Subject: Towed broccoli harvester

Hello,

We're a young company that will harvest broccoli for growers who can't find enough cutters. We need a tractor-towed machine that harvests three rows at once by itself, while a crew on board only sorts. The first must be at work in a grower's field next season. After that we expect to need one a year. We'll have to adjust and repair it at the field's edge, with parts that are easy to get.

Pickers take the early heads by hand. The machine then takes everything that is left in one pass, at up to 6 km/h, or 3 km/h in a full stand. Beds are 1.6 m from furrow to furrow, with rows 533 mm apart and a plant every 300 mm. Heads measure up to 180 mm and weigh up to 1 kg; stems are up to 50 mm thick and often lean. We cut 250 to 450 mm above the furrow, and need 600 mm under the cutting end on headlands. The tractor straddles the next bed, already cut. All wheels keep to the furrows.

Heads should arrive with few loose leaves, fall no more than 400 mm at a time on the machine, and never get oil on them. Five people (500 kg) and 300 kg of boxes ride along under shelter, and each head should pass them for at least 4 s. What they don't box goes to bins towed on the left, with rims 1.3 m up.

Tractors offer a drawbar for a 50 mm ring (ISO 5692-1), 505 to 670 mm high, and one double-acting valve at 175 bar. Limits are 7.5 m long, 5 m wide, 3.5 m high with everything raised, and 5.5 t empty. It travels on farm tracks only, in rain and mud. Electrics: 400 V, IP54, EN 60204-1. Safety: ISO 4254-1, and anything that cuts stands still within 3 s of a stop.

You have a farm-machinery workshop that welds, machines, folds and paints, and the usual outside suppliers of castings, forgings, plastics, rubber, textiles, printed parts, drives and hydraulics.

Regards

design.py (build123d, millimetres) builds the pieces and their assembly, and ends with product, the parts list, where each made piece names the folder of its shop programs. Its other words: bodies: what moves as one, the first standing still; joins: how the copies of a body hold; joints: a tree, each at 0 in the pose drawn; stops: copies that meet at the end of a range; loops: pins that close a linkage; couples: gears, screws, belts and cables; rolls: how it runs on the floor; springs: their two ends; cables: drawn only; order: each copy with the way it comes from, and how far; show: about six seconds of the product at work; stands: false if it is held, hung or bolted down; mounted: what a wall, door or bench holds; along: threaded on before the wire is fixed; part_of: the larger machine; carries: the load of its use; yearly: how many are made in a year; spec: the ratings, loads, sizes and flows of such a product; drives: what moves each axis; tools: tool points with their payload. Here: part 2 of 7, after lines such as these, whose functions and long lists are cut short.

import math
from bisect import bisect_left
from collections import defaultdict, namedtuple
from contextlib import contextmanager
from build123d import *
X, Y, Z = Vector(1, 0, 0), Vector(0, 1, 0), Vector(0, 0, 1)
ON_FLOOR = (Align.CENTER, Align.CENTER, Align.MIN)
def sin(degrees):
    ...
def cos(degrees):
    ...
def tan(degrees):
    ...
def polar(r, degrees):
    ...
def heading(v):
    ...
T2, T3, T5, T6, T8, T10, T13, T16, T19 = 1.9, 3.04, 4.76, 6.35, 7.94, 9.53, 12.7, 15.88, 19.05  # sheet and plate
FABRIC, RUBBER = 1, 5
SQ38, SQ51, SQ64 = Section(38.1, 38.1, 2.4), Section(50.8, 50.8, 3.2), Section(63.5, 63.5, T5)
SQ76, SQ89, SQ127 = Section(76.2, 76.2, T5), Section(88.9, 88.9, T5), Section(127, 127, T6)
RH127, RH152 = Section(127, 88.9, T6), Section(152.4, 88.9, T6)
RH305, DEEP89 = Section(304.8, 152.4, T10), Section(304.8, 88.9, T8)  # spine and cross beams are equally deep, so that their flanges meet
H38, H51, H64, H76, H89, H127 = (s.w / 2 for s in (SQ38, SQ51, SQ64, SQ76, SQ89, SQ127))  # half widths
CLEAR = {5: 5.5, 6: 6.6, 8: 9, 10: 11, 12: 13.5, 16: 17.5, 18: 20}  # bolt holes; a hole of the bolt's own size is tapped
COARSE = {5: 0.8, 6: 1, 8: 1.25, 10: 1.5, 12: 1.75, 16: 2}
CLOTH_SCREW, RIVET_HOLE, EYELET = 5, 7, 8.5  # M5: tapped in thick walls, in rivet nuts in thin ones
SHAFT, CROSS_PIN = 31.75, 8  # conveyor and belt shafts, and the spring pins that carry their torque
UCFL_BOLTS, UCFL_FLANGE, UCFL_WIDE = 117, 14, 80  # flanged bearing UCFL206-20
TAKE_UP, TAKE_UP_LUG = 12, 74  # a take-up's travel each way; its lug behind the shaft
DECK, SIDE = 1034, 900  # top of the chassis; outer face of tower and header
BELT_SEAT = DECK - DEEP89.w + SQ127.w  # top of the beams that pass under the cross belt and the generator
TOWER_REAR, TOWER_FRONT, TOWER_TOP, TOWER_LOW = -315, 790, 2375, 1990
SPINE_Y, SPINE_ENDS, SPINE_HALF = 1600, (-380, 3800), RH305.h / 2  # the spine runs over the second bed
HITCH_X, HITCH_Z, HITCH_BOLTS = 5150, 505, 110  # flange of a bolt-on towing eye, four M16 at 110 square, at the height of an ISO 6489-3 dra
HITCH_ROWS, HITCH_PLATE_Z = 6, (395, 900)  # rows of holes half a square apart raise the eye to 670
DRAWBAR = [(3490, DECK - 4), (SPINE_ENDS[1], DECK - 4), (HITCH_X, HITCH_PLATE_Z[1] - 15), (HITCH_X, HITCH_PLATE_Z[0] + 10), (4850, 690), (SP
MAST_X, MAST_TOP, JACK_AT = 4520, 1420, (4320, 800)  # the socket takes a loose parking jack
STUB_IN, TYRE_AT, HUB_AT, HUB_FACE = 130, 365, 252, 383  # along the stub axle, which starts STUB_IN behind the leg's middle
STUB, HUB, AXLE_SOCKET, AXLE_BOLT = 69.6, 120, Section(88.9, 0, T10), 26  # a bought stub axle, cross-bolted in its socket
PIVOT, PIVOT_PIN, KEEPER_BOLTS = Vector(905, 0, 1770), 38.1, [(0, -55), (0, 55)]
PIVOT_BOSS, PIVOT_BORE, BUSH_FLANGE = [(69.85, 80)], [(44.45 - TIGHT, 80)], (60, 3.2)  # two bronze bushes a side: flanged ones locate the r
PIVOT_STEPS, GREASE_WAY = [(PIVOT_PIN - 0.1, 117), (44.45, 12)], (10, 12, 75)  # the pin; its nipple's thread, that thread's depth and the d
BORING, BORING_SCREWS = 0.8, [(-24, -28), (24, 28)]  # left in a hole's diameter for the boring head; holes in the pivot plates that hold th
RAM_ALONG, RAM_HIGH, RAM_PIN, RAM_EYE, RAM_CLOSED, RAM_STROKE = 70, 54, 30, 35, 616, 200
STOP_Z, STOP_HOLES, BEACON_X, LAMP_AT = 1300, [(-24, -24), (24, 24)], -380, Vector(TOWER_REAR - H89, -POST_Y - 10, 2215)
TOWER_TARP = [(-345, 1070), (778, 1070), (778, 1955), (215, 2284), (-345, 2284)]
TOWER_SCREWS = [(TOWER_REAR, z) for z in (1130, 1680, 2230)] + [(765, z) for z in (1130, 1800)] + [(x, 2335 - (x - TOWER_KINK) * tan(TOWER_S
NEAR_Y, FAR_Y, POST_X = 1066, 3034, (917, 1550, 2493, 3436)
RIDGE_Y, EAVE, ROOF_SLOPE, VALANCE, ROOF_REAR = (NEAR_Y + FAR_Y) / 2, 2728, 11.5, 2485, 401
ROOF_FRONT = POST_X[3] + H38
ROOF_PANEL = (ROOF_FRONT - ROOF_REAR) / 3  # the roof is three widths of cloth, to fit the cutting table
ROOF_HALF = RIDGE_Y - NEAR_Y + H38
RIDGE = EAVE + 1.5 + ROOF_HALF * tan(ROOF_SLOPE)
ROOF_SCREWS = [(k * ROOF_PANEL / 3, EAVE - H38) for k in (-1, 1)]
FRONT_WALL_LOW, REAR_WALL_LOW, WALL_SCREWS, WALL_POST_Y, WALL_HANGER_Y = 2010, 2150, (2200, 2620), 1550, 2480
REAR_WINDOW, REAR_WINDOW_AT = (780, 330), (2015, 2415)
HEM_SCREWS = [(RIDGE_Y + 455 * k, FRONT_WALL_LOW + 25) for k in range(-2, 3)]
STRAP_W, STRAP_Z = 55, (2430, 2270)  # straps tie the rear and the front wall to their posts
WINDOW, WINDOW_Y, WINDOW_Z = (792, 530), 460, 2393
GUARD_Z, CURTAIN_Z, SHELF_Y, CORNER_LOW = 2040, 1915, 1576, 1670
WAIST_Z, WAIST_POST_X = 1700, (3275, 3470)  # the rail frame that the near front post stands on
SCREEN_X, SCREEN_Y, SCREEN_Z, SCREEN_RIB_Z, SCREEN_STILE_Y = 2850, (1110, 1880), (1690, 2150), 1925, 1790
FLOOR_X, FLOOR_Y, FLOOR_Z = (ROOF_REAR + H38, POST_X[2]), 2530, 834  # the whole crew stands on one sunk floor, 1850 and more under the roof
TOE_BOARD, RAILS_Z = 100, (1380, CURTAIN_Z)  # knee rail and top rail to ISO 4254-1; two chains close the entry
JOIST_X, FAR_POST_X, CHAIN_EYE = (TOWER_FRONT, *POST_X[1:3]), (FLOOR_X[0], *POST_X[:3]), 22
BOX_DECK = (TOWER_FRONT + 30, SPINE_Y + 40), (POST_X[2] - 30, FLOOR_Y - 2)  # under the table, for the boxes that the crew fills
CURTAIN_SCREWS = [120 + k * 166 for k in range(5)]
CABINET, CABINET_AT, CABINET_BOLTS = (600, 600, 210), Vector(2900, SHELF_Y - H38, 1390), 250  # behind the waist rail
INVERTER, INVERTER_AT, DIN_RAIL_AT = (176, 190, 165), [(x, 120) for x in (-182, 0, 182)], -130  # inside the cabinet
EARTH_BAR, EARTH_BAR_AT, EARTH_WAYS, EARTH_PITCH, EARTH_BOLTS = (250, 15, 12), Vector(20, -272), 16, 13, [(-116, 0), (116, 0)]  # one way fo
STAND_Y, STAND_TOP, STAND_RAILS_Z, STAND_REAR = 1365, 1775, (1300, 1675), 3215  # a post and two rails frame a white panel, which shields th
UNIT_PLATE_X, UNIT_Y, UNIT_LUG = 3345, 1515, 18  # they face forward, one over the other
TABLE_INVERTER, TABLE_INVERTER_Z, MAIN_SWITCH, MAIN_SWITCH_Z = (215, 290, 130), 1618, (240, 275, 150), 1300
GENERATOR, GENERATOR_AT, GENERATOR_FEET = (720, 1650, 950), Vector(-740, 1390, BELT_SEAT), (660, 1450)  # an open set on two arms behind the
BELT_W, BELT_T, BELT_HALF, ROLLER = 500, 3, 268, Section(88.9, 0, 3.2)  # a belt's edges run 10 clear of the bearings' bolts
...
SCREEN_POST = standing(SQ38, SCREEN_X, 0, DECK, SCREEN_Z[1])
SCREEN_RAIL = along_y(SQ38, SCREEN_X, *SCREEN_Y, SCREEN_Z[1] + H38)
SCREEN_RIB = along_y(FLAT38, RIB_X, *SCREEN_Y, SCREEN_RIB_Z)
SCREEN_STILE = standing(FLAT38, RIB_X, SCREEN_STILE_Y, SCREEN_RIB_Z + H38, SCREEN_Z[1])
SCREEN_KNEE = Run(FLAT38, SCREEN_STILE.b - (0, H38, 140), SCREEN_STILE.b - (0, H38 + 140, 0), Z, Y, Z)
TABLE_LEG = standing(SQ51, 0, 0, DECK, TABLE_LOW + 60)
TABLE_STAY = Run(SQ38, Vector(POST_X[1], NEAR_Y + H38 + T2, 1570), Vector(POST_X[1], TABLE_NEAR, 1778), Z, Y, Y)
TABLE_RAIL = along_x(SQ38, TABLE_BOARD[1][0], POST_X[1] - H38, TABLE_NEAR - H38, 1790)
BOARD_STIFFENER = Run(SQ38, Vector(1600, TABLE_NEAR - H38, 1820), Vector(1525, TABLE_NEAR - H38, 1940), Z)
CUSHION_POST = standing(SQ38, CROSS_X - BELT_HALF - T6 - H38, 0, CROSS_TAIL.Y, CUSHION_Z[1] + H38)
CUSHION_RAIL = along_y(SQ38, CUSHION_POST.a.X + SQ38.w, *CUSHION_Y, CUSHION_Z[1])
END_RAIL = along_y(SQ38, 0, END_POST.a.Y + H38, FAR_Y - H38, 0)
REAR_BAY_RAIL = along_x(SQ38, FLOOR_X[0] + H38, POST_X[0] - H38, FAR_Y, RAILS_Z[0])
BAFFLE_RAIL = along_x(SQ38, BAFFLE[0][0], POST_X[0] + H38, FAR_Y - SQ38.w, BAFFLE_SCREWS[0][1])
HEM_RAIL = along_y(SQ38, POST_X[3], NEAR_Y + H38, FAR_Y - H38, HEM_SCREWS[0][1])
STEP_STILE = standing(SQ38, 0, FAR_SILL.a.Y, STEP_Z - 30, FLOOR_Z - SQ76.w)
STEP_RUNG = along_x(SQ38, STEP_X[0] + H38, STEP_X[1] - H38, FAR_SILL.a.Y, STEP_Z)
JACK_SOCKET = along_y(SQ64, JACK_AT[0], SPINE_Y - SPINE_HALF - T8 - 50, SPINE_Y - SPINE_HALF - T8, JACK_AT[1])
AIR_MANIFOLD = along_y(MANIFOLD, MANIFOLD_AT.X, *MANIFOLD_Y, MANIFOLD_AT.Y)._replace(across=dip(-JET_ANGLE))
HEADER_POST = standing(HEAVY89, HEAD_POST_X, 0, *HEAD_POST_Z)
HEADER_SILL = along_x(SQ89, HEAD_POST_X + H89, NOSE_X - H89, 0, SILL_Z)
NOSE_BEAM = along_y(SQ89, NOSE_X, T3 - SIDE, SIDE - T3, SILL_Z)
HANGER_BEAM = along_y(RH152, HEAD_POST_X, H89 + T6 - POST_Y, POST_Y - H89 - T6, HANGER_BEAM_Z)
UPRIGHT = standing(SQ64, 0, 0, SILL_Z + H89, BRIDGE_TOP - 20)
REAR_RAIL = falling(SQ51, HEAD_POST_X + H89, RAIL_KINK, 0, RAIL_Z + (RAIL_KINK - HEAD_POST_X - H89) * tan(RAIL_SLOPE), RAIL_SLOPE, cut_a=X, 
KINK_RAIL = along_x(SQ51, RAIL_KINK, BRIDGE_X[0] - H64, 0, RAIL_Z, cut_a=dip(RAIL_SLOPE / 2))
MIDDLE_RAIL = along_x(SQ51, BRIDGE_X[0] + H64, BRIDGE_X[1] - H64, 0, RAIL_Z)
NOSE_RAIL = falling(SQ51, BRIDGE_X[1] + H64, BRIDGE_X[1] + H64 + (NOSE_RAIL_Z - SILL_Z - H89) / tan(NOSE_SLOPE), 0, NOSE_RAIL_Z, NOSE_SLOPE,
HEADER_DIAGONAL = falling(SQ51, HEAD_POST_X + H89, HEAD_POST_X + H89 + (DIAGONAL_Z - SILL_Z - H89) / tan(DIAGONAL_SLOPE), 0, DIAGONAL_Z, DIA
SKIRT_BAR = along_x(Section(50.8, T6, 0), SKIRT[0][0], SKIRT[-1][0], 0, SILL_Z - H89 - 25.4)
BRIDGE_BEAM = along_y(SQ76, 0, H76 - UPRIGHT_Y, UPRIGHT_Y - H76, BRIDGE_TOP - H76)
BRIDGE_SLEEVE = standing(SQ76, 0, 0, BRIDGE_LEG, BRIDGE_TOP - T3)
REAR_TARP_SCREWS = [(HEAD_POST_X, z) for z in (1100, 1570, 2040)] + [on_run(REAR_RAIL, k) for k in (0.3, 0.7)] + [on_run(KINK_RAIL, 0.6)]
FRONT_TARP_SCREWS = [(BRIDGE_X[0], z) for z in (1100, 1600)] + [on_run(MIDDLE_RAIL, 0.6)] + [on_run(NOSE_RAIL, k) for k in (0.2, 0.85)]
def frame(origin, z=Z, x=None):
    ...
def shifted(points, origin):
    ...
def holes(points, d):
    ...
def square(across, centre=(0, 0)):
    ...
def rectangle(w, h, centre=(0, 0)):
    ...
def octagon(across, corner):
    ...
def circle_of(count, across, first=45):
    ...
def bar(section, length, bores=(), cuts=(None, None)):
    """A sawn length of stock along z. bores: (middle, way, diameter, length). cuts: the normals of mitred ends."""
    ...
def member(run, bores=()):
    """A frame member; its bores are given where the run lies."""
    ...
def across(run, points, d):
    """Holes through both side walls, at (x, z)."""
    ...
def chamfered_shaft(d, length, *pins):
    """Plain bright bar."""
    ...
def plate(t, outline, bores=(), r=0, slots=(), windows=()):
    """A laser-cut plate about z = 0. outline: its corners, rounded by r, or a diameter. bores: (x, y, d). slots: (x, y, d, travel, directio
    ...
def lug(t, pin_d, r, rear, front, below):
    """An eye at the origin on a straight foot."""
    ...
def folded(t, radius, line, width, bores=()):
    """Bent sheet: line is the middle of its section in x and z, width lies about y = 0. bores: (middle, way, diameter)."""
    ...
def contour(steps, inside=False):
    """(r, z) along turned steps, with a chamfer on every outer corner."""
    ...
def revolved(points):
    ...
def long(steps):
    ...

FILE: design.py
def turned(outside, inside=None, pin_z=None):
    with BuildPart() as piece:
        add(revolved(contour(outside) + contour(inside or [(0, long(outside))], inside=True)[::-1]))
        if pin_z is not None:
            with Locations(frame((0, 0, pin_z), X)):
                Cylinder(CROSS_PIN / 2, 200, mode=Mode.SUBTRACT)
    return piece.part


def rough_bore(steps, n=0):
    """As turned, with stock in step n."""
    return [(d - BORING * (k == n), length) for k, (d, length) in enumerate(steps)]


def welded_and_bored(outside, inside, n=0, pin_z=None):
    """Step n of its bore is brought to size after welding."""
    with BuildPart() as piece:
        add(turned(outside, rough_bore(inside, n), pin_z))
        with Locations((0, 0, long(inside[:n]))):
            Cylinder(inside[n][0] / 2, inside[n][1], align=ON_FLOOR, mode=Mode.SUBTRACT)
    return piece.part


def ring(outside, inside, high):
    return revolved([(inside / 2, 0), (outside / 2, 0), (outside / 2, high), (inside / 2, high)])


def drilled(*steps):
    """A blind hole along z with the drill's point. steps: (diameter, depth)."""
    depths, (last, deep) = [0, *(depth for _, depth in steps)], steps[-1]
    return revolved([(0, 0), *((d / 2, z) for (d, depth), before in zip(steps, depths) for z in (before, depth)), (0, deep + 0.3 * last)])


def bent_rod(d, points, radius, wall=0):
    with BuildPart() as piece:
        with BuildLine() as path:
            FilletPolyline(*points, radius=radius)
        with BuildSketch(Plane(points[0], z_dir=Vector(points[1]) - Vector(points[0]))):
            Circle(d / 2)
            if wall:
                Circle(d / 2 - wall, mode=Mode.SUBTRACT)
        sweep(path=path.wire())
    return piece.part


def arcs_through(points):
    """In a BuildLine: an arc through every three points, or a straight where they are in line."""
    for a, b, c in zip(points[::2], points[1::2], points[2::2]):
        if abs((b - a).cross(c - a).Z) < 0.02 * (c - a).length:
            Line(a, c)
        else:
            ThreePointArc(a, b, c)


def loop_face(loop, v):
    """All that lies within v of a chain's pitch line."""
    with BuildSketch() as face:
        with BuildLine():
            middle = heading(loop.far)
            arcs_through([loop.beside(way, normal, v) for way, normal in ((0, loop.top), (0.5, loop.top), (1, loop.top), (1, middle), (1, loop.low), (0.5, loop.low), (0, loop.low), (0, middle + 180), (0, loop.top))])
        make_face()
    return face.sketch


def bearing_holes(centre, turn=90):
    return [(*tuple(centre)[:2], SHAFT + 14)] + holes([centre + polar(UCFL_BOLTS / 2, turn + a) for a in (0, 180)], CLEAR[12])


def worm_holes(centre):
    return [(*tuple(centre)[:2], SHAFT + 14)] + holes(square(WORM_BOLTS, centre), CLEAR[8])


# ================================================================ chassis
def make_spine():
    return member(SPINE)


def make_cross_beam():
    return member(CROSS_BEAM)


def make_cross_beam_cap():
    return plate(T10, rectangle(DEEP89.h, DEEP89.w), r=2 * DEEP89.wall)


def make_cross_stub():
    return member(CROSS_STUB)


def make_outrigger():
    return member(OUTRIGGER)


def make_wheel_beam():
    return member(WHEEL_BEAM)


def make_right_wheel_leg():
    return member(RIGHT_WHEEL_LEG)


def make_left_wheel_leg():
    return member(LEFT_WHEEL_LEG)


ENCODER_HOLES = [(-28, 95), (28, 95)]


def make_axle_cheek():
    return plate(T13, [(-72, -72), (72, -72), (72, 45), (50, 75), (50, 200), (-50, 200), (-50, 75), (-72, 45)], [(0, 0, AXLE_SOCKET.w + 0.4)] + holes(ENCODER_HOLES, 6), r=12)


def make_axle_socket():
    return bar(AXLE_SOCKET, STUB_IN + H127 + T13 + 10, [((0, 0, AXLE_BOLT), X, 16.5, 200)])


def make_tower_sill():
    return member(TOWER_SILL)


def make_right_rear_post():
    return member(RIGHT_REAR_POST, [((x, -SIDE, z), Y, CLOTH_SCREW, 20) for x, z in TOWER_SCREWS[:3]] + [(LAMP_AT, X, 8, 20)])


def make_right_front_post():
    return member(RIGHT_FRONT_POST, [((x, -SIDE, z), Y, CLOTH_SCREW, 20) for x, z in TOWER_SCREWS[3:5]] + [((TOWER_FRONT + x, -SIDE, STOP_Z + z), Y, 5, 20) for x, z in STOP_HOLES])


def make_left_rear_post():
    return member(LEFT_REAR_POST)


def make_left_front_post():
    return member(LEFT_FRONT_POST)


def make_tower_top_rail():
    return member(TOWER_TOP_RAIL, [((BEACON_X, 0, TOWER_TOP), Z, 8, 20)])


def make_tower_brace():
    return member(TOWER_BRACE, across(TOWER_BRACE, TOWER_SCREWS[5:], CLOTH_SCREW))


def make_tower_diagonal():
    return member(TOWER_DIAGONAL)


def make_top_beam():
    return member(TOP_BEAM)


def make_post_cap():
    return plate(T3, rectangle(SQ89.w - 3, SQ89.w - 3), [(0, 0, 4)], r=8)  # the hole vents the tube


def make_sleeve_cap():
    return plate(T3, rectangle(SQ76.w - 3, SQ76.w - 3), r=8)


def make_pivot_plate(stock=0):
    return plate(T13, [(-120, 150), (-120, -40), (-45, -135), (70, -135), (70, 150)], [(0, 0, PIVOT_PIN - stock)] + holes(KEEPER_BOLTS, 12) + holes(BORING_SCREWS, CLEAR[6]), r=30)


def make_cable_bracket():
    """Holds a cable clamp out beside its post"""
    inner, outer = CABLE_BRACKET
    return plate(T6, rectangle(outer - inner, CLAMP_SHELL[1], ((inner + outer) / 2, 0)), holes(CLAMP_SCREWS, 6), r=4)


def make_pivot_pin():
    """Grease goes down its middle and out between the two bushes."""
    d, thread, deep = GREASE_WAY
    with BuildPart() as pin:
        add(turned(PIVOT_STEPS))
        with Locations(frame((0, 0, long(PIVOT_STEPS)), -Z)):
            add(drilled((d, thread), (d - COARSE[d], deep)), mode=Mode.SUBTRACT)
        with Locations(frame((0, 0, PIVOT_STEPS[0][1] - T13 - H89), Y)):
            Cylinder(4 / 2, PIVOT_PIN, align=ON_FLOOR, mode=Mode.SUBTRACT)
    return pin.part


def make_pin_keeper():
    return plate(T8, rectangle(70, 150), [(0, 0, PIVOT_STEPS[1][0] + 0.3)] + holes(KEEPER_BOLTS, CLEAR[12]), r=10)


def make_ram_lug():
    return lug(T13, RAM_PIN + 0.3, 34, 65, 34, RAM_HIGH)


def make_drawbar_side():
    return plate(T8, shifted(DRAWBAR, DRAWBAR[1]), r=6)


def drawbar_web(first, last, inward):
    """Place and length of a plate between the drawbar's sides, a little inside their edge; its corners reach the x of first and last."""
    way = (Vector(*last) - Vector(*first)).normalized()
    inset, corner = Y * inward * (T8 / 2 + 8) / way.X, T8 / 2 * abs(way.Y) / way.X
    middle = (Vector(*first) + Vector(*last)) / 2 + inset
    return frame((middle.X, SPINE_Y, middle.Y), (-way.Y, 0, way.X), (way.X, 0, way.Y)), (last[0] - first[0]) / way.X - 2 * corner


DRAWBAR_TOP, DRAWBAR_BOTTOM, DRAWBAR_CHIN = (drawbar_web(DRAWBAR[a], DRAWBAR[b], inward) for a, b, inward in ((1, 2, -1), (5, 4, 1), (4, 3, 1)))


def make_drawbar_top():
    return plate(T8, rectangle(DRAWBAR_TOP[1], RH305.h), r=2)


def make_drawbar_bottom():
    return plate(T8, rectangle(DRAWBAR_BOTTOM[1], RH305.h), r=2)


def make_drawbar_chin():
    return plate(T8, rectangle(DRAWBAR_CHIN[1], RH305.h), r=2)


def make_hitch_plate():
    low, high = HITCH_PLATE_Z
    rows = [(k * HITCH_BOLTS / 2, (n - 1) * HITCH_BOLTS / 2) for k in (-1, 1) for n in range(HITCH_ROWS)]
    return plate(T19, rectangle(200, high - low, (0, (low + high) / 2 - HITCH_Z)), holes(rows, 16), r=12)


def make_jack_socket():
    return member(JACK_SOCKET, [((JACK_AT[0], JACK_SOCKET.a.Y + 22, JACK_AT[1]), Z, 13, 100)])


MAST_FOOT = DRAWBAR_TOP[0] * Pos(MAST_X - DRAWBAR_TOP[0].position.X, 0, T8 / 2)
MAST_HIGH = round(MAST_TOP - MAST_FOOT.position.Z)
MAST = 19.05, [(0, 0, 0), (0, 0, MAST_HIGH - 70), (0, 120, MAST_HIGH - 70), (0, 120, MAST_HIGH)], 38


def make_hose_mast():
    return bent_rod(*MAST)


# ================================================================ deck and canopy
def make_near_sill():
    return member(NEAR_SILL)


def make_far_sill():
    return member(FAR_SILL)


def make_near_joist():
    return member(NEAR_JOIST)


def make_far_joist():
    return member(FAR_JOIST)


def make_floor_hanger():
    return member(FLOOR_HANGER)


def make_floor_bearer():
    return member(FLOOR_BEARER)


def make_far_post():
    return member(FAR_POST)


def make_end_post():
    return member(END_POST)


def make_canopy_post():
    return wall_member(CANOPY_POST)


def make_corner_post():
    return wall_member(CORNER_POST)


def make_wall_post():
    return wall_member(WALL_POST)


def make_roof_rail():
    return member(ROOF_RAIL, across(ROOF_RAIL, [(ROOF_REAR + ROOF_PANEL * (k + 0.5) + x, z) for k in range(3) for x, z in ROOF_SCREWS], RIVET_HOLE))


def make_rafter():
    return member(RAFTER)


def make_short_rail():
    return member(SHORT_RAIL)


def make_long_rail():
    return member(LONG_RAIL)


def make_curtain_rail():
    return member(LONG_RAIL, [((x, -H38, 0), Y, RIVET_HOLE, 20) for x in CURTAIN_SCREWS])


def make_shelf_post():
    return member(SHELF_POST, across(SHELF_POST, [(0, CABINET_AT.Z + k * CABINET_BOLTS) for k in (-1, 1)], CLEAR[8]))


def make_waist_rail():
    return member(WAIST_RAIL)


def make_waist_post():
    return member(WAIST_POST)


def make_stand_post():
    return member(STAND_POST)


def make_stand_rail():
    return member(STAND_RAIL)


def make_overhang_beam():
    return member(OVERHANG_BEAM)


def make_brace_post():
    return member(BRACE_POST)


def make_screen_stile():
    return member(SCREEN_STILE)


def make_screen_knee():
    return member(SCREEN_KNEE)


def make_stand_panel():
    return plate(T2, rectangle(STAND_RAIL.b.X - STAND_REAR, STAND_RAILS_Z[1] - STAND_RAILS_Z[0] - SQ51.w), r=4)


def unit_screws(unit, z=0):
    """In the lugs over and under a unit; those of the two units pass each other."""
    w, h, _ = unit
    return [(i * (w / 2 - 50 + 30 * j), z + j * (h + UNIT_LUG) / 2) for i in (-1, 1) for j in (-1, 1)]


def make_unit_plate():
    """Its foot stands on the spine, and cables pass beside it."""
    near, foot, far, low, top = STAND_Y + H51 - UNIT_Y, SPINE_Y - 55 - UNIT_Y, MAIN_SWITCH[0] / 2, DECK + 100, STAND_TOP + 10
    screwed = unit_screws(TABLE_INVERTER, TABLE_INVERTER_Z) + unit_screws(MAIN_SWITCH, MAIN_SWITCH_Z)
    return plate(T6, shifted([(foot, DECK), (far, DECK), (far, top), (near, top), (near, low), (foot, low)], (0, DECK)), holes(shifted(screwed, (0, DECK)), 5), r=4)


def make_overhang_end():
    return plate(T6, shifted(OVERHANG_END, (OVERHANG_Y, OVERHANG_Z)), r=10)


def make_end_sheet():
    wide, high = FAR_Y - 110 - END_POST.a.Y, 370
    return plate(T2, [(0, 0), (wide, 0), (wide, high + 55), (0, high)], r=6)


def wall_member(run):
    """A wall is screwed to it."""
    return member(run, [((run.a.X, run.a.Y, z), X, RIVET_HOLE, 60) for z in WALL_SCREWS])


def make_front_post():
    return wall_member(FRONT_POST)


def make_wall_hanger():
    return wall_member(WALL_HANGER)


def make_screen_post():
    return member(SCREEN_POST)


def make_screen_rail():
    return member(SCREEN_RAIL)


def make_screen_rib():
    return member(SCREEN_RIB)


def make_screen():
    return plate(T2, rectangle(SCREEN_Y[1] - SCREEN_Y[0], SCREEN_Z[1] - SCREEN_Z[0] + 10), r=8)


def make_guard_panel():
    return plate(T2, shifted([(POST_X[0], DECK + 26), (SCREEN_X, DECK + 26), (SCREEN_X, WAIST_Z), (POST_X[1] + 400, WAIST_Z), (POST_X[1] + 130, GUARD_Z - 50), (POST_X[0], GUARD_Z - 50)], (POST_X[0], DECK)), r=8)


def make_step_stile():
    return member(STEP_STILE)


def make_step_rung():
    return member(STEP_RUNG)


def make_end_rail():
    return member(END_RAIL)


def make_end_brace():
    return member(END_BRACE)


def make_rear_bay_rail():
    return member(REAR_BAY_RAIL)


def make_baffle_rail():
    return member(BAFFLE_RAIL, [((x, BAFFLE_RAIL.a.Y - H38, z), Y, RIVET_HOLE, 20) for x, z in BAFFLE_SCREWS])


def make_hem_rail():
    return member(HEM_RAIL, [((ROOF_FRONT, y, z), X, RIVET_HOLE, 20) for y, z in HEM_SCREWS])

def make_short_toe_board():
    return plate(T3, rectangle(POST_X[0] - FLOOR_X[0] - 10, TOE_BOARD), r=4)


def make_long_toe_board():
    return plate(T3, rectangle(POST_X[2] - POST_X[1] - 10, TOE_BOARD), r=4)


def make_chain_eye():
    return lug(T6, 14, 14, 20, 20, CHAIN_EYE)


FAR_FLOOR_W = FAR_Y - 28 - FLOOR_Y - T5 / 2
FAR_FLOOR = T5, T6, [(0, T5 / 2), (FAR_FLOOR_W, T5 / 2), (FAR_FLOOR_W, DECK + T5 - FLOOR_Z)], FLOOR_X[1] - FLOOR_X[0] + 50


def make_box_deck():
    (x0, y0), (x1, y1) = BOX_DECK
    return plate(T5, shifted([(x0, y0), (x1, y0), (x1, y1), (x0, y1)], (x0, y0)), r=10)


def make_far_floor():
    """Its upstand closes the step to the box deck and stiffens the edge that has no sill. Grit is strewn in its paint."""
    return folded(*FAR_FLOOR)


def make_generator_arm():
    return member(GENERATOR_ARM, [((GENERATOR_AT.X + k * GENERATOR_FEET[0] / 2, 0, GENERATOR_ARM.a.Z), Z, CLEAR[12], 200) for k in (-1, 1)])


def roof_line(off):
    """The roof's section about the ridge, off outside the frame."""
    lift, half = off / cos(ROOF_SLOPE), ROOF_HALF + off
    return [(-half, VALANCE - RIDGE), (-half, lift - half * tan(ROOF_SLOPE)), (0, lift), (half, lift - half * tan(ROOF_SLOPE)), (half, VALANCE - RIDGE)]


ROOF = FABRIC, 10, roof_line(FABRIC / 2), ROOF_PANEL, [((k * ROOF_HALF, x, z - RIDGE), X, EYELET) for k in (-1, 1) for x, z in ROOF_SCREWS]


def make_roof_panel():
    return folded(*ROOF)


def gable(low, off):
    return [(-ROOF_HALF - off, low - RIDGE), *roof_line(off)[1:4], (ROOF_HALF + off, low - RIDGE)]


FRONT_WALL_HOLES = shifted([(y, z) for y in (NEAR_Y, FAR_Y) for z in WALL_SCREWS] + HEM_SCREWS, (RIDGE_Y, RIDGE))
REAR_WALL_HOLES = shifted([(y, z) for y in (NEAR_Y, WALL_POST_Y, WALL_HANGER_Y) for z in WALL_SCREWS], (RIDGE_Y, RIDGE))


def make_front_wall():
    return plate(FABRIC, gable(FRONT_WALL_LOW, FABRIC), holes(FRONT_WALL_HOLES, EYELET), r=11, windows=[rectangle(*WINDOW, (k * WINDOW_Y, WINDOW_Z - RIDGE)) for k in (-1, 1)])


def make_window():
    return plate(FABRIC, rectangle(WINDOW[0] + 40, WINDOW[1] + 40), r=10)


def make_rear_gable():
    return plate(FABRIC, gable(VALANCE, FABRIC), r=11)


def make_rear_wall():
    near, far, top = NEAR_Y - H38, WALL_HANGER_Y + H38, EAVE - 50
    outline, window = [(near, REAR_WALL_LOW), (far, REAR_WALL_LOW), (far, top), (near, top)], rectangle(*REAR_WINDOW, REAR_WINDOW_AT)
    return plate(FABRIC, shifted(outline, (RIDGE_Y, RIDGE)), holes(REAR_WALL_HOLES, EYELET), r=10, windows=[shifted(window, (RIDGE_Y, RIDGE))])


def make_rear_window():
    return plate(FABRIC, rectangle(REAR_WINDOW[0] + 40, REAR_WINDOW[1] + 40), r=10)


def curtain(slits=()):
    left, right, low, top = 25, POST_X[2] - POST_X[1] - 25, -240, 20
    with BuildSketch() as outline:
        with Locations(((left + right) / 2, (low + top) / 2)):
            RectangleRounded(right - left, top - low, 8)
        for x in slits:
            with Locations((x, low)):
                SlotOverall(2 * (-low - H38 - 5), 4, rotation=90, mode=Mode.SUBTRACT)
    return plate(RUBBER, outline.sketch, holes([(x, 0) for x in CURTAIN_SCREWS], EYELET))


def make_curtain():
    return curtain()


def make_outlet_curtain():
    return curtain(OUTLET_SLITS)


STRAP = FABRIC, 2 * SQ38.wall, [(-H38 - FABRIC / 2, H38), (-H38 - FABRIC / 2, -H38 - FABRIC / 2), (H38 + FABRIC / 2, -H38 - FABRIC / 2), (H38 + FABRIC / 2, H38)], STRAP_W


def make_wall_strap():
    """Round three sides of a post; both ends are sewn to the wall."""
    return folded(*STRAP)


def make_tower_tarp():
    return plate(FABRIC, shifted([TOWER_TARP[0], TOWER_TARP[1], (778, STOP_Z - 42), (748, STOP_Z - 42), (748, STOP_Z + 42), (778, STOP_Z + 42), *TOWER_TARP[2:]], TOWER_TARP[0]), holes(shifted(TOWER_SCREWS, TOWER_TARP[0]), EYELET), r=5)


def make_mounting_plate():
    inverters = [(x, y + k * 104) for x, y in INVERTER_AT for k in (-1, 1)]
    return plate(T5, octagon(CABINET[0] - 30, 30), holes(CABINET_HOLES, CLEAR[8]) + holes([*inverters, *((k * 250, DIN_RAIL_AT) for k in (-1, 1))], 5) + holes([EARTH_BAR_AT + p for p in EARTH_BOLTS], 6), r=6)


CABINET_HOLES = [(x - CABINET_AT.X, k * CABINET_BOLTS) for x in SHELF_X for k in (-1, 1)]


# ================================================================ cross belt, picking table, discharge belt, blower
def gate(at, edge):
    """Corners, along x, of the slot through which a tail idler's axle comes in from a side's edge, and goes back along its take-up."""
    r, slot = DRUM_AXLE / 2, math.copysign(AXLE_FLATS / 2 + 0.2, edge - at.Y)
    return [(at.X + r + 1, edge), at + (r + 1, slot), at + (-r - TAKE_UP, slot), at + (-r - TAKE_UP, -slot), at + (3 * r + 2, -slot), (at.X + 3 * r + 2, edge)]


def fork(at, edge):
    """The same for an axle that stays where it is, behind a keeper."""
    slot, floor = AXLE_FLATS / 2 + 0.2, math.copysign(DRUM_AXLE / 2 + 0.2, at.Y - edge)
    return [(at.X - slot, edge), at + (-slot, floor), at + (slot, floor), (at.X + slot, edge)]


def make_cross_belt_side():
    up, lip, tail, foot = polar(1, CROSS_RISE + 90), CROSS_TOP + CROSS_LIP, CROSS_TAIL.X - 84, SPINE_Y + SPINE_HALF - 20
    outline = [(tail, BELT_SEAT), *fork(CROSS_KNEE, BELT_SEAT), (CROSS_KNEE.X + 70, BELT_SEAT), (CROSS_KNEE.X + 260, DECK), (foot, DECK), (foot, CROSS_HEAD.Y - 320), CROSS_HEAD + (85, -85), CROSS_HEAD + (85, 85), CROSS_HEAD + (-85, 85),
               CROSS_KNEE + up * 120 + polar(135, CROSS_RISE), KNEE_CENTRE + (-280, 20), (KNEE_CENTRE.X - 320, lip), *gate(CROSS_TAIL, lip)[::-1], (tail, lip)]
    bores = bearing_holes(CROSS_HEAD - CROSS_TAIL)[1:] + worm_holes(CROSS_HEAD - CROSS_TAIL) + holes([KNEE_CENTRE - CROSS_TAIL], CLEAR[16]) + holes(shifted(AXLE_KEEPER_BOLTS, CROSS_TAIL - CROSS_KNEE), 8)
    return plate(T6, shifted(outline, CROSS_TAIL), bores + holes([CABLE_WINDOW - CROSS_TAIL], 220), r=1)


def table_side(top, bores=()):
    tail = TABLE_TAIL.X - 70
    outline = [(tail, TABLE_LOW), *gate(TABLE_TAIL, TABLE_LOW), (DISCHARGE_REAR, TABLE_LOW), (DISCHARGE_REAR, TABLE_TOP), *fork(TABLE_HEAD, TABLE_TOP)[::-1], *top, (tail, TABLE_LIP)]
    return plate(T6, shifted(outline, TABLE_TAIL), [*bores, *holes(shifted(AXLE_KEEPER_BOLTS, TABLE_TAIL - TABLE_HEAD), 8)], r=1)


def make_table_near_side():
    return table_side([(TABLE_BOARD[0][0] + 100, TABLE_TOP), *TABLE_BOARD, (TABLE_BOARD[1][0] - 40, TABLE_LIP + 34)])


def make_table_far_side():
    stations = [(at, STOP_HOLES) for at in TABLE_STOPS] + [(CONTROLS_AT, CONTROL_HOLES)]
    return table_side([(TABLE_TAIL.X + 80, 1800)], holes([at + (-x, y) - TABLE_TAIL for at, pair in stations for x, y in pair], 5))


def make_baffle():
    (x0, x1), (z0, z1) = BAFFLE
    return plate(RUBBER, shifted([(x0, z0), (x1, z0), (x1, z1), (x0, z1)], (x0, z0)), holes(shifted(BAFFLE_SCREWS, (x0, z0)), EYELET), r=8)


def bed(length):
    """Along y. The fold down its middle clears the belt's guide."""
    wide, deep = BED_GROOVE
    return T3, T3, [(-BELT_HALF, 0), (-wide / 2, 0), (0, -deep), (wide / 2, 0), (BELT_HALF, 0)], length


BED_GAP = 105  # from a roller's axis
BELT_BED, INCLINE_BED = bed(BED_LONG), bed(round((CROSS_HEAD - CROSS_KNEE).length / 2) - BED_GAP - 10)


def make_belt_bed():
    return folded(*BELT_BED)


def make_incline_bed():
    return folded(*INCLINE_BED)


def discharge_side(bores):
    (low, top), head, start = DISCHARGE_Z, DISCHARGE_HEAD, SHELF_Y - H38
    outline = [(start, low), *gate(DISCHARGE_TAIL, low), (head.X - 130, low), head + (-85, -78), head + (115, -78), head + (115, 85), head + (-40, 85), (head.X - 70, top), (DISCHARGE_TAIL.X - 120, top), (start, SHELF_POST.b.Z)]
    return plate(T6, shifted(outline, DISCHARGE_TAIL), bores(head - DISCHARGE_TAIL), r=1)


def make_discharge_rear_side():
    return discharge_side(worm_holes)


def make_discharge_front_side():
    return discharge_side(bearing_holes)


def make_axle_keeper():
    return plate(T5, rectangle(100, 44, (-25, 0)), holes(AXLE_KEEPER_BOLTS, CLEAR[8]), r=6, windows=[rectangle(AXLE_FLATS + 0.4, DRUM_AXLE + 0.4)])


CHUTE = T2, T2, [(k * (BELT_HALF - T2 / 2), z) for k, z in ((-1, CHUTE_HIGH), (-1, 0), (1, 0), (1, CHUTE_HIGH))], CHUTE_LONG


def make_chute():
    return folded(*CHUTE)


DEFLECTOR = T3, T3, [(0, T3 / 2), (30, T3 / 2), (170, BELT_HALF - BELT_W / 2 + HOLD_DOWN[1])], 100
DEFLECTOR_Z = CROSS_TOP + 8 + DEFLECTOR[3] / 2


def make_table_stay():
    return member(TABLE_STAY)


def make_table_rail():
    return member(TABLE_RAIL)


def make_board_stiffener():
    return member(BOARD_STIFFENER)


def make_cushion_post():
    return member(CUSHION_POST)


def make_cushion_rail():
    return member(CUSHION_RAIL, [((CUSHION_RAIL.a.X + H38, y, z), X, RIVET_HOLE, 20) for y, z in CUSHION_SCREWS])


def make_cushion():
    """About its first screw. The last two strips are short, and hang over the deflector."""
    (first, last), (low, rail) = CUSHION_Y, CUSHION_Z
    short = last - 2 * CUSHION_PITCH, DEFLECTOR_Z + DEFLECTOR[3] / 2 + 10
    with BuildSketch() as outline:
        Polygon(*shifted([(first, low), (short[0], low), short, (last, short[1]), (last, rail + H38), (first, rail + H38)], CUSHION_SCREWS[0]), align=None)
        with Locations(*((CUSHION_PITCH * (k - 0.5), low - rail) for k in range(1, len(CUSHION_SCREWS)))):
            SlotOverall(2 * (rail - low - 50), CUSHION_GAP, rotation=90, mode=Mode.SUBTRACT)
    return plate(RUBBER, outline.sketch, holes(shifted(CUSHION_SCREWS, CUSHION_SCREWS[0]), EYELET))


def make_spreader():
    feet, lintel, top = SPREADER_Z
    half = [(BELT_HALF - 30, lintel), (BELT_HALF - 15, feet), (BELT_HALF, feet), (BELT_HALF, top)]
    return plate(T5, shifted(half + [(-y, z) for y, z in half[::-1]], (0, lintel)), holes(shifted(SPREADER_SCREWS, (0, lintel)), CLOTH_SCREW), r=4)


def make_spreader_flap():
    return plate(RUBBER, rectangle(BELT_W, 170, (0, -45)), holes(shifted(SPREADER_SCREWS, (0, SPREADER_Z[1])), EYELET), r=8)


def make_tail_board():
    return plate(T2, rectangle(round((TAIL_BOARD[1] - TAIL_BOARD[0]).length), 2 * BELT_HALF), r=2)


def make_deflector():
    """Steers heads past a hold-down wheel's nip."""
    return folded(*DEFLECTOR)


ROLLER_PIN = 5 + T19 / 2


def make_roller_tube():
    return bar(ROLLER, BELT_W, [((0, 0, ROLLER_PIN), X, CROSS_PIN, 200)])


def make_roller_lagging():
    return rolled(*LAGGING_BAND, LAGGING_W)


def roller_end_blank():
    return plate(T19, ROLLER.w - 2 * ROLLER.wall - 0.3, [(0, 0, SHAFT + 0.25)])


def make_roller_end():
    with BuildPart() as end:
        add(roller_end_blank())
        with Locations(frame((0, 0, 0), X)):
            Cylinder(CROSS_PIN / 2, 200, mode=Mode.SUBTRACT)
    return end.part


ROLLER_SHAFT_END = BELT_HALF + T6 + 44


def make_head_shaft():
    quill = ROLLER_SHAFT_END + BELT_HALF + T6 + WORM_HALF + QUILL_PIN
    return chamfered_shaft(SHAFT, quill + 14, ROLLER_SHAFT_END - BELT_W / 2 + ROLLER_PIN, quill)


def make_take_up_lug():
    return plate(T13, rectangle(36, 28, (0, 2)), [(0, 0, 12)], r=2)


def make_table_leg():
    return member(TABLE_LEG)


BLOWER_SHELF_X = TOWER_REAR - H89 - BLOWER_AT.X


def make_blower_shelf():
    return plate(T6, [(-100, -265), (BLOWER_SHELF_X, -265), (BLOWER_SHELF_X, -100), (-100, -100)], holes(BLOWER_BOLTS, CLEAR[8]), r=3)


def make_blower_gusset():
    return plate(T6, [(0, 0), (-360, 0), (-360, -15), (0, -68)], r=3)


JETS = [row.y + u for row in ROWS for u in (-54, -18, 18, 54)]
DRAIN, DRAINS_Y = 8, (-600, 685)  # rain and wash water that the jets let in run out at either end


def make_air_manifold():
    jet = AIR_MANIFOLD.across
    bores = [(y, jet, 24) for y in JETS] + [(y, -Z, DRAIN) for y in DRAINS_Y]
    return member(AIR_MANIFOLD, [(Vector(MANIFOLD_AT.X, y, MANIFOLD_AT.Y) + way * MANIFOLD.w / 2, way, d, 30) for y, way, d in bores])


def make_manifold_cap():
    return plate(T2, MANIFOLD.w - 1)


def make_manifold_saddle():
    with BuildSketch() as outline:
        Polygon(*shifted([(TOWER_FRONT - 28, DECK), (MANIFOLD_AT.X + 20, DECK), (MANIFOLD_AT.X + 20, MANIFOLD_AT.Y - 15), (TOWER_FRONT - 5, MANIFOLD_AT.Y - 15)], MANIFOLD_AT), align=None)
        Circle(MANIFOLD.w / 2, mode=Mode.SUBTRACT)
    return plate(T5, outline.sketch)


# ================================================================ header frame
def make_header_post():
    return member(HEADER_POST, across(HEADER_POST, REAR_TARP_SCREWS[:3], CLOTH_SCREW))


def make_post_rib():
    """Backs the post where the pivot's thrust bends it"""
    return plate(T13, [(0, -620), (15, -620), (100, -110), (100, 60), (40, 170), (0, 170)], r=4)


def make_header_sill():
    return member(HEADER_SILL)


def make_nose_beam():
    return member(NOSE_BEAM)


def make_hanger_beam():
    return member(HANGER_BEAM)


def make_beam_end():
    return plate(T6, rectangle(RH152.h + 14, RH152.w + 14), r=10)


def make_upright():
    return member(UPRIGHT, across(UPRIGHT, [(0, z) for _, z in FRONT_TARP_SCREWS[:2]], CLOTH_SCREW) + across(UPRIGHT, [(0, BRIDGE_BOLT)], 16.5))


def make_rear_rail():
    return member(REAR_RAIL, across(REAR_RAIL, REAR_TARP_SCREWS[3:5], RIVET_HOLE))


def make_kink_rail():
    return member(KINK_RAIL, across(KINK_RAIL, REAR_TARP_SCREWS[5:], RIVET_HOLE))


def make_middle_rail():
    return member(MIDDLE_RAIL, across(MIDDLE_RAIL, FRONT_TARP_SCREWS[2:3], RIVET_HOLE))


def make_nose_rail():
    return member(NOSE_RAIL, across(NOSE_RAIL, FRONT_TARP_SCREWS[3:], RIVET_HOLE))


def make_header_diagonal():
    return member(HEADER_DIAGONAL)


def make_skirt_bar():
    return member(SKIRT_BAR, across(SKIRT_BAR, SKIRT_SCREWS, 6))


def make_lacing_lug():
    return lug(T6, LACING_ROD.w + 0.3, 11, 34, 14, LACING_OFF)


def make_lacing_rod():
    return bar(LACING_ROD, LACING_X[-1] - LACING_X[0] + 20)


def make_pivot_arm():
    return plate(T13, [(-52, -45), (HEAD_POST_X - H89 - PIVOT.X, -95), (HEAD_POST_X - H89 - PIVOT.X, 95), (-52, 45)], [(0, 0, PIVOT_BOSS[0][0] + 0.3)], r=4)


def make_pivot_boss():
    return welded_and_bored(PIVOT_BOSS, PIVOT_BORE)


def make_ram_arm():
    reach = HEAD_POST_X - H89 - RAM_HEAD.X
    with BuildSketch() as outline:
        with BuildLine():
            Polyline((0, -34), (reach, -125), (reach, HEAD_POST_Z[1] - RAM_HEAD.Z - 2), (0, 34))
            ThreePointArc((0, 34), (-34, 0), (0, -34))
        make_face()
    return plate(T13, outline.sketch, [(0, 0, RAM_PIN + 0.3)])


def header_tarp(outline, screws, seam_x):
    eyelets = [(x, TIE_Z) for x in TIES_X if outline[0][0] < x < outline[1][0]]
    return plate(FABRIC, shifted(outline, outline[0]), holes(shifted([*screws, *((seam_x, z) for z in SEAM_EYELETS)], outline[0]), EYELET) + holes(shifted(eyelets, outline[0]), 12), r=5)


def make_rear_tarp():
    return header_tarp(REAR_TARP, REAR_TARP_SCREWS, SEAM_X[0])


def make_front_tarp():
    return header_tarp(FRONT_TARP, FRONT_TARP_SCREWS, SEAM_X[1])


def make_skirt():
    return plate(RUBBER, shifted(SKIRT, SKIRT[0]), holes(shifted(SKIRT_SCREWS, SKIRT[0]), EYELET), r=12)


def make_bridge_beam():
    return member(BRIDGE_BEAM, [((H76, y, BRIDGE_TOP - H76 + z), X, 5, 20) for y, z in JUNCTION_HOLES])


def make_bridge_sleeve():
    return member(BRIDGE_SLEEVE, across(BRIDGE_SLEEVE, [(0, BRIDGE_BOLT)], 16.5) + [((0, 0, PLUMB_Z), X, CLEAR[10], 200)])


def u_bolt_holes(u, beam, d):
    """(along the beam, across it) for two U-bolts."""
    return [(i * u, j * (beam + d + 1) / 2) for i in (-1, 1) for j in (-1, 1)]


def make_nose_clamp():
    return plate(T10, [(-168, -74), (168, -74), (168, 74), (45, 74), (25, 100), (-25, 100), (-45, 74), (-168, 74)], holes(u_bolt_holes(NOSE_CLAMP_U, SQ89.w, 12), CLEAR[12]), r=8)


def make_nose_lug():
    rear, low = NOSE_X - H89 - LINK_FOOT.X, SILL_Z + H89 + 0.5 - LINK_FOOT.Z
    return plate(T16, [(rear, low), (8, low), (26, -16), (26, 16), (12, 25), (-14, 25), (-45, 6), (rear, 6)], [(0, 0, LINK_PIN + 0.4)], r=4)


# ================================================================ finger conveyors
def involute_tooth(at):
    """In a BuildLine: one tooth of a finger's gear sector, from root to root. It is thin and deep, so that wet combs still mesh."""
    base, root, tip = (SECTOR_MODULE * k for k in (SECTOR_TEETH / 2 * cos(20), SECTOR_TEETH / 2 - 1.45, SECTOR_TEETH / 2 + 1))
    involute = lambda r: math.degrees(math.sqrt(max((r / base) ** 2 - 1, 0)) - math.acos(min(base / r, 1)))
    half = lambda r: 90 / SECTOR_TEETH - 0.6 + involute(FINGER_U) - involute(r)
    flanks = [[polar(r, at + k * half(r)) for r in (root, base, (base + tip) / 2, tip)] for k in (-1, 1)]
    for flank in flanks:
        Line(*flank[:2])
        ThreePointArc(*flank[1:])
    Line(flanks[0][3], flanks[1][3])
    return flanks[0][0], flanks[1][0]


def gear_sector(teeth):
    with BuildSketch() as sector:
        with BuildLine():
            roots = [involute_tooth(180 + OPEN / 2 + (k - (teeth - 1) / 2) * 360 / SECTOR_TEETH) for k in range(teeth)]
            for (_, a), (b, _) in zip(roots, roots[1:]):
                Line(a, b)
            Polyline(roots[0][0], (0, roots[0][0].Y + 1), (0, -6), (-3, roots[-1][1].Y + 0.5), roots[-1][1]) if teeth % 2 == 0 else Polyline(roots[0][0], (0, 5), (0, -6), roots[-1][1])
        make_face()
    return sector.sketch


TINE_MIDDLE = Vector(-TINE_CENTRE, math.sqrt((TINE_R - TINE_T / 2) ** 2 - TINE_CENTRE**2))
TINE_TIP, TINE_DRAFT, COMB_HUB, COMB_END, SECTOR_T = -8, 1, 14, 4, 5


TAIL_END, WEB_ANGLE = polar(TAIL, TAIL_ANGLE - 90), -69
TINE_WEB, TAIL_WEB = TINE_MIDDLE + polar(TINE_R - TINE_T, WEB_ANGLE), polar(15, TAIL_ANGLE - 90) + polar(TINE_T / 2, TAIL_ANGLE - 180)  # where the hub runs out into them


def splayed(inner, outer):
    """Two slabs half a pitch apart that lean away from each other, so that the hoops fan evenly round the wheels. inner, outer: (half width, y)."""
    with BuildPart() as slabs:
        for k in (-1, 1):
            with BuildSketch(Plane.XY.offset(-COMB_HUB)):
                with Locations((k * PITCH / 4, 0)):
                    Polygon((-inner[0], inner[1]), inner, outer, (-outer[0], outer[1]), align=None)
            extrude(amount=2 * (TINE_R + COMB_HUB), dir=(k * sin(TINE_SPLAY), 0, cos(TINE_SPLAY)))
    return slabs.part


def tail_plan():
    """Full width to the spine's edge, then tapered, so that it bends evenly."""
    half = [(TAIL_ROOT / 2, -2), (TAIL_ROOT / 2 - (TAIL_WEB.X + 2) * tan(TINE_DRAFT), TAIL_WEB.X + 2), (TAIL_W / 2, TAIL_END.X + TINE_T / 2 + 0.1)]
    with BuildSketch() as plan:
        Polygon(*half, *((-x, y) for x, y in half[::-1]), align=None)
    return plan.sketch


def tine_ribs():
    """They thin toward the core, which draws off them."""
    thick = RIB_T / 2 + TINE_R * tan(RIB_DRAFT)
    with BuildPart() as ribs:
        with BuildSketch(Plane.YZ):
            with Locations(TINE_MIDDLE):
                Circle(TINE_R - TINE_T / 2)
                with Locations(RIB_OFF):
                    Circle(RIB_R, mode=Mode.SUBTRACT)
        extrude(amount=PITCH / 2, both=True)
        add(splayed((RIB_T / 2, 0), (thick, TINE_R)), mode=Mode.INTERSECT)
    return ribs.part


def comb_groove():
    """Hollows the spine from the outside, to an even wall."""
    r, half = 3.4, COMB_HALF - COMB_END
    tine, tail = TINE_MIDDLE + polar(TINE_R + 0.1, WEB_ANGLE), TAIL_WEB + polar(TINE_T + 0.1, TAIL_ANGLE)
    with BuildPart() as groove:
        with BuildSketch(Plane.YZ):
            Circle(r)
            Polygon((0, -r), tail, (tine.X, tail.Y), tine, (0, r), align=None)
        extrude(amount=COMB_HALF, both=True)
        with BuildSketch():
            Polygon((-half, -5), (half, -5), (half + 35 * tan(TINE_DRAFT), 30), (-half - 35 * tan(TINE_DRAFT), 30), align=None)
        extrude(amount=COMB_HUB, both=True, mode=Mode.INTERSECT)
    return groove.part


def between_sectors():
    """The core that draws out between them gives their inner faces draft."""
    half, deep = COMB_HALF - SECTOR_T, 30
    with BuildPart() as room:
        with BuildSketch():
            Polygon((-half - deep * tan(TINE_DRAFT), -deep), (half + deep * tan(TINE_DRAFT), -deep), (half, 0), (-half, 0), align=None)
        extrude(amount=deep, both=True)
    return room.part

def moulded_comb():
    """Two tines on one pivot, along x. A sector at each end, half a tooth apart, lets it mesh with a like comb turned round."""
    with BuildPart() as tines:
        with BuildSketch(Plane.YZ):
            with Locations(TINE_MIDDLE):
                Circle(TINE_R)
                Circle(TINE_R - TINE_T, mode=Mode.SUBTRACT)
            Polygon((0, -20), (TINE_R, -20), (TINE_R, 2 * TINE_R + 10), (TINE_TIP, 2 * TINE_R + 10), (TINE_TIP, TINE_R), (0, TINE_R), align=None, mode=Mode.INTERSECT)
            Polygon((0, 0), TINE_WEB - Y * 2, TINE_WEB, (0, COMB_HUB / 2), align=None)
        extrude(amount=PITCH / 2, both=True)
        add(splayed((TINE_W / 2, TINE_TIP - 2), (TINE_W / 2 - TINE_R * tan(TINE_DRAFT), TINE_R - 10)), mode=Mode.INTERSECT)  # they narrow the way the mould opens
    with BuildPart() as sectors:
        for teeth, x in ((3, COMB_HALF - SECTOR_T), (4, -COMB_HALF)):
            with BuildSketch(Plane.YZ.offset(x)):
                add(gear_sector(teeth))
            extrude(amount=SECTOR_T)
        add(between_sectors(), mode=Mode.SUBTRACT)
    with BuildPart() as comb:
        with BuildSketch(Plane.YZ):  # the follower
            with PolarLocations(TAIL / 2, 1, TAIL_ANGLE - 90):
                SlotCenterToCenter(TAIL, TINE_T)
            Polygon((0, 0), (0, -COMB_HUB / 2), TAIL_WEB, align=None)
        extrude(amount=COMB_HALF, both=True)
        extrude(tail_plan(), amount=TAIL, both=True, mode=Mode.INTERSECT)
        add(tines.part)
        add(tine_ribs())
        with BuildSketch(Plane.YZ):  # the spine
            Circle(COMB_HUB / 2)
            Polygon((0, -COMB_HUB / 2), TAIL_WEB, TINE_WEB, (0, COMB_HUB / 2), align=None)
            Rectangle(COMB_HUB + 2, 2 * COMB_HUB, mode=Mode.INTERSECT)
        extrude(amount=COMB_HALF, both=True)
        add(sectors.part)
        add(comb_groove(), mode=Mode.SUBTRACT)
    return comb.part


def make_finger_comb():
    with BuildPart() as comb:
        add(moulded_comb())
        with Locations(frame((0, 0, 0), X)):  # the spine's end walls bear on the pin
            Cylinder(COMB_BORE / 2, 2 * COMB_HALF, mode=Mode.SUBTRACT)
    return comb.part


# The link block, with z = 0 on the chain's pitch line
BLOCK_WALL, BLOCK_DECK, BLOCK_PAD, BLOCK_TOP, BLOCK_LOW = 4, 12.5, 18.8, FINGER_V + 8, -8.5
CHEEK_HALF, CHEEK_IN, LOCATOR_W, LOCATOR_TOP = 24, CHAIN_W / 2 + 0.1, 20, FINGER_V + 4
EARS, POST_FACE = (-COMB_HALF - SWELLING, COMB_HALF + COMB_PLAY), COMB_HALF - SECTOR_T - COMB_PLAY - BLOCK_WALL  # inner faces of the ears and of the locating post
BLOCK_MIDDLE, BLOCK_HALF = sum(EARS) / 2, (EARS[1] - EARS[0]) / 2 + BLOCK_WALL
BLOCK_WIDE = round(FINGER_U + (FINGER_V - BLOCK_PAD) * tan(TAIL_ANGLE - OPEN) - TINE_T / 2 / cos(TAIL_ANGLE - OPEN) - 0.05, 1)
NOTCH, LEDGE, LEDGE_WIDE = 8.2, BLOCK_LOW + BLOCK_WALL, 26.5
CHEEK_OUT, LAP, EYE_END, EYE_TOP = CHEEK_IN + BLOCK_WALL, 1.9, -PITCH / 2 - 7.5, -BLOCK_LOW
CHEEK_OUTSIDE = [(EYE_END, CHEEK_IN + LAP), (-19.5, CHEEK_IN + LAP), (11.5, LEDGE_WIDE), (CHEEK_HALF, LEDGE_WIDE)]  # cranked, so that the eye laps inside the next block's notch
CHEEK_INSIDE = [(CHEEK_HALF, CHEEK_OUT - LAP), (11.5, CHEEK_OUT - LAP), (3.5, CHEEK_IN), (EYE_END, CHEEK_IN)]


def make_link_block():
    """Straddles one link; each cheek takes the chain's pins in an eye and in a notch. Its ears carry a pair of combs: the deck stops them shut, its edges open."""
    end = lambda ear, k: [(ear + k * BLOCK_WALL, BLOCK_DECK), (ear + k * BLOCK_WALL, BLOCK_TOP), (ear, BLOCK_TOP), (ear, BLOCK_PAD)]
    with BuildPart() as block:
        with BuildSketch(Plane.XZ):
            Polygon(*end(EARS[1], 1), *end(EARS[0], -1)[::-1], align=None)
        extrude(amount=BLOCK_WIDE, both=True)
        with Locations((POST_FACE + BLOCK_WALL / 2, 0, BLOCK_DECK)):  # a sector of each comb runs between this post and the ear
            Box(BLOCK_WALL, LOCATOR_W, LOCATOR_TOP - BLOCK_DECK, align=ON_FLOOR)
        with BuildSketch(Plane.XY.offset(BLOCK_LOW)):  # cheeks
            for k in (-1, 1):
                Polygon(*((x, k * y) for x, y in (CHEEK_OUTSIDE + CHEEK_INSIDE)[::-k]), align=None)
        extrude(amount=BLOCK_DECK - BLOCK_LOW)
        with Locations(*((0, k * (CHEEK_OUT + 5), LEDGE) for k in (-1, 1))):  # grooves leave the ledges, which ride on the rails of the lower run
            Box(PITCH, 10, BLOCK_DECK - LEDGE, align=ON_FLOOR, mode=Mode.SUBTRACT)
        with Locations((BLOCK_MIDDLE - BLOCK_HALF - 5, 0, EYE_TOP)):  # the eyes pass under the next block's deck
            Box(10, 2 * CHEEK_OUT, BLOCK_DECK, align=ON_FLOOR, mode=Mode.SUBTRACT)
        with BuildSketch(Plane.YZ.offset(BLOCK_MIDDLE)):  # for the combs' pins
            with Locations((FINGER_U, FINGER_V), (-FINGER_U, FINGER_V)):
                Circle(COMB_PIN / 2)
        extrude(amount=BLOCK_HALF, both=True, mode=Mode.SUBTRACT)
        with BuildSketch(Plane.XZ):  # eyes and notches
            for k, d in ((-1, CHAIN_PIN), (1, NOTCH)):
                with Locations((k * PITCH / 2, 0)):
                    Circle(d / 2)
        extrude(amount=LEDGE_WIDE, both=True, mode=Mode.SUBTRACT)
    return block.part


def sprocket_face(teeth, pitch, roller):
    r, seat_r = pitch_radius(teeth, pitch), roller / 2 + 0.15
    with BuildSketch() as face:
        with BuildLine():
            tip = 0.6 * roller
            gap = [Vector(r, 0) + polar(seat_r, 180 + k * 65) for k in (1, 0, -1)]
            mouth = [gap[i] + polar((tip + seat_r * cos(65)) / sin(65), k * 25) for i, k in ((0, -1), (2, 1))]
            for n in range(teeth):
                turn = lambda p, more=0: p.rotate(Axis.Z, (n + more) * 360 / teeth)
                Line(turn(mouth[0]), turn(gap[0]))
                ThreePointArc(*map(turn, gap))
                Polyline(turn(gap[2]), turn(mouth[1]), turn(mouth[0], 1))
        make_face()
    return face.sketch


def make_front_wheel():
    return plate(SPROCKET_T, sprocket_face(FRONT_TEETH, PITCH, CHAIN_ROLLER), [(0, 0, CONVEYOR_HUB[0][0] + 0.3)] + holes(circle_of(6, 450, 0), 195))


def make_rear_wheel():
    return plate(SPROCKET_T, sprocket_face(REAR_TEETH, PITCH, CHAIN_ROLLER), [(0, 0, CONVEYOR_HUB[0][0] + 0.3)] + holes(circle_of(6, 205, 0), 70))


def make_conveyor_hub():
    return welded_and_bored(CONVEYOR_HUB, CONVEYOR_HUB_BORE, pin_z=CONVEYOR_HUB[0][1] - SPROCKET_T / 2 + CONVEYOR_PIN_U)


FRONT_SHAFT_U, REAR_SHAFT_U = (-WEDGE_U - T6 - 44, CAM_U + T6 + 44), (-HANGER_U - 8, CHAIN_U + 7)


def make_front_shaft():
    return chamfered_shaft(SHAFT, FRONT_SHAFT_U[1] - FRONT_SHAFT_U[0], -CONVEYOR_PIN_U - FRONT_SHAFT_U[0])


def make_rear_shaft():
    """Drilled for the wheel on both sides of its middle, so that it serves either hand."""
    return chamfered_shaft(SHAFT, REAR_SHAFT_U[1] - REAR_SHAFT_U[0], *(u - REAR_SHAFT_U[0] for u in (-CONVEYOR_PIN_U, CONVEYOR_PIN_U, DRIVE_PIN_U)))


STUB_SHAFT_U = HANGER_U - 2 * WORM_HALF - 24


def make_drive_shaft():
    return chamfered_shaft(SHAFT, REAR_SHAFT_U[1] - STUB_SHAFT_U, HANGER_U - WORM_HALF - QUILL_PIN - STUB_SHAFT_U, DRIVE_PIN_U - STUB_SHAFT_U)


SIDE_WINDOWS, WINDOW_V = [(0.155, 0.27), (0.33, 0.48), (0.51, 0.65), (0.71, 0.87)], -150  # shares of the way to the front wheel; their edges
TAKE_UP_HOLES = bearing_holes(Vector(0, 0)) + holes(TAKE_UP_SCREWS, CLEAR[6])


def web_bolts(loop):
    """On the line of the wheels' axes: behind the first window, and between the windows."""
    return [loop.far.normalized() * WEB_FROM] + [loop.far * (a + b) / 2 for (_, a), (b, _) in zip(SIDE_WINDOWS, SIDE_WINDOWS[1:])]


def web_span(loop):
    """Its middle and its length."""
    first, *_, last = web_bolts(loop)
    return (first + last) / 2, round((last - first).length) + 2 * WEB_OVER
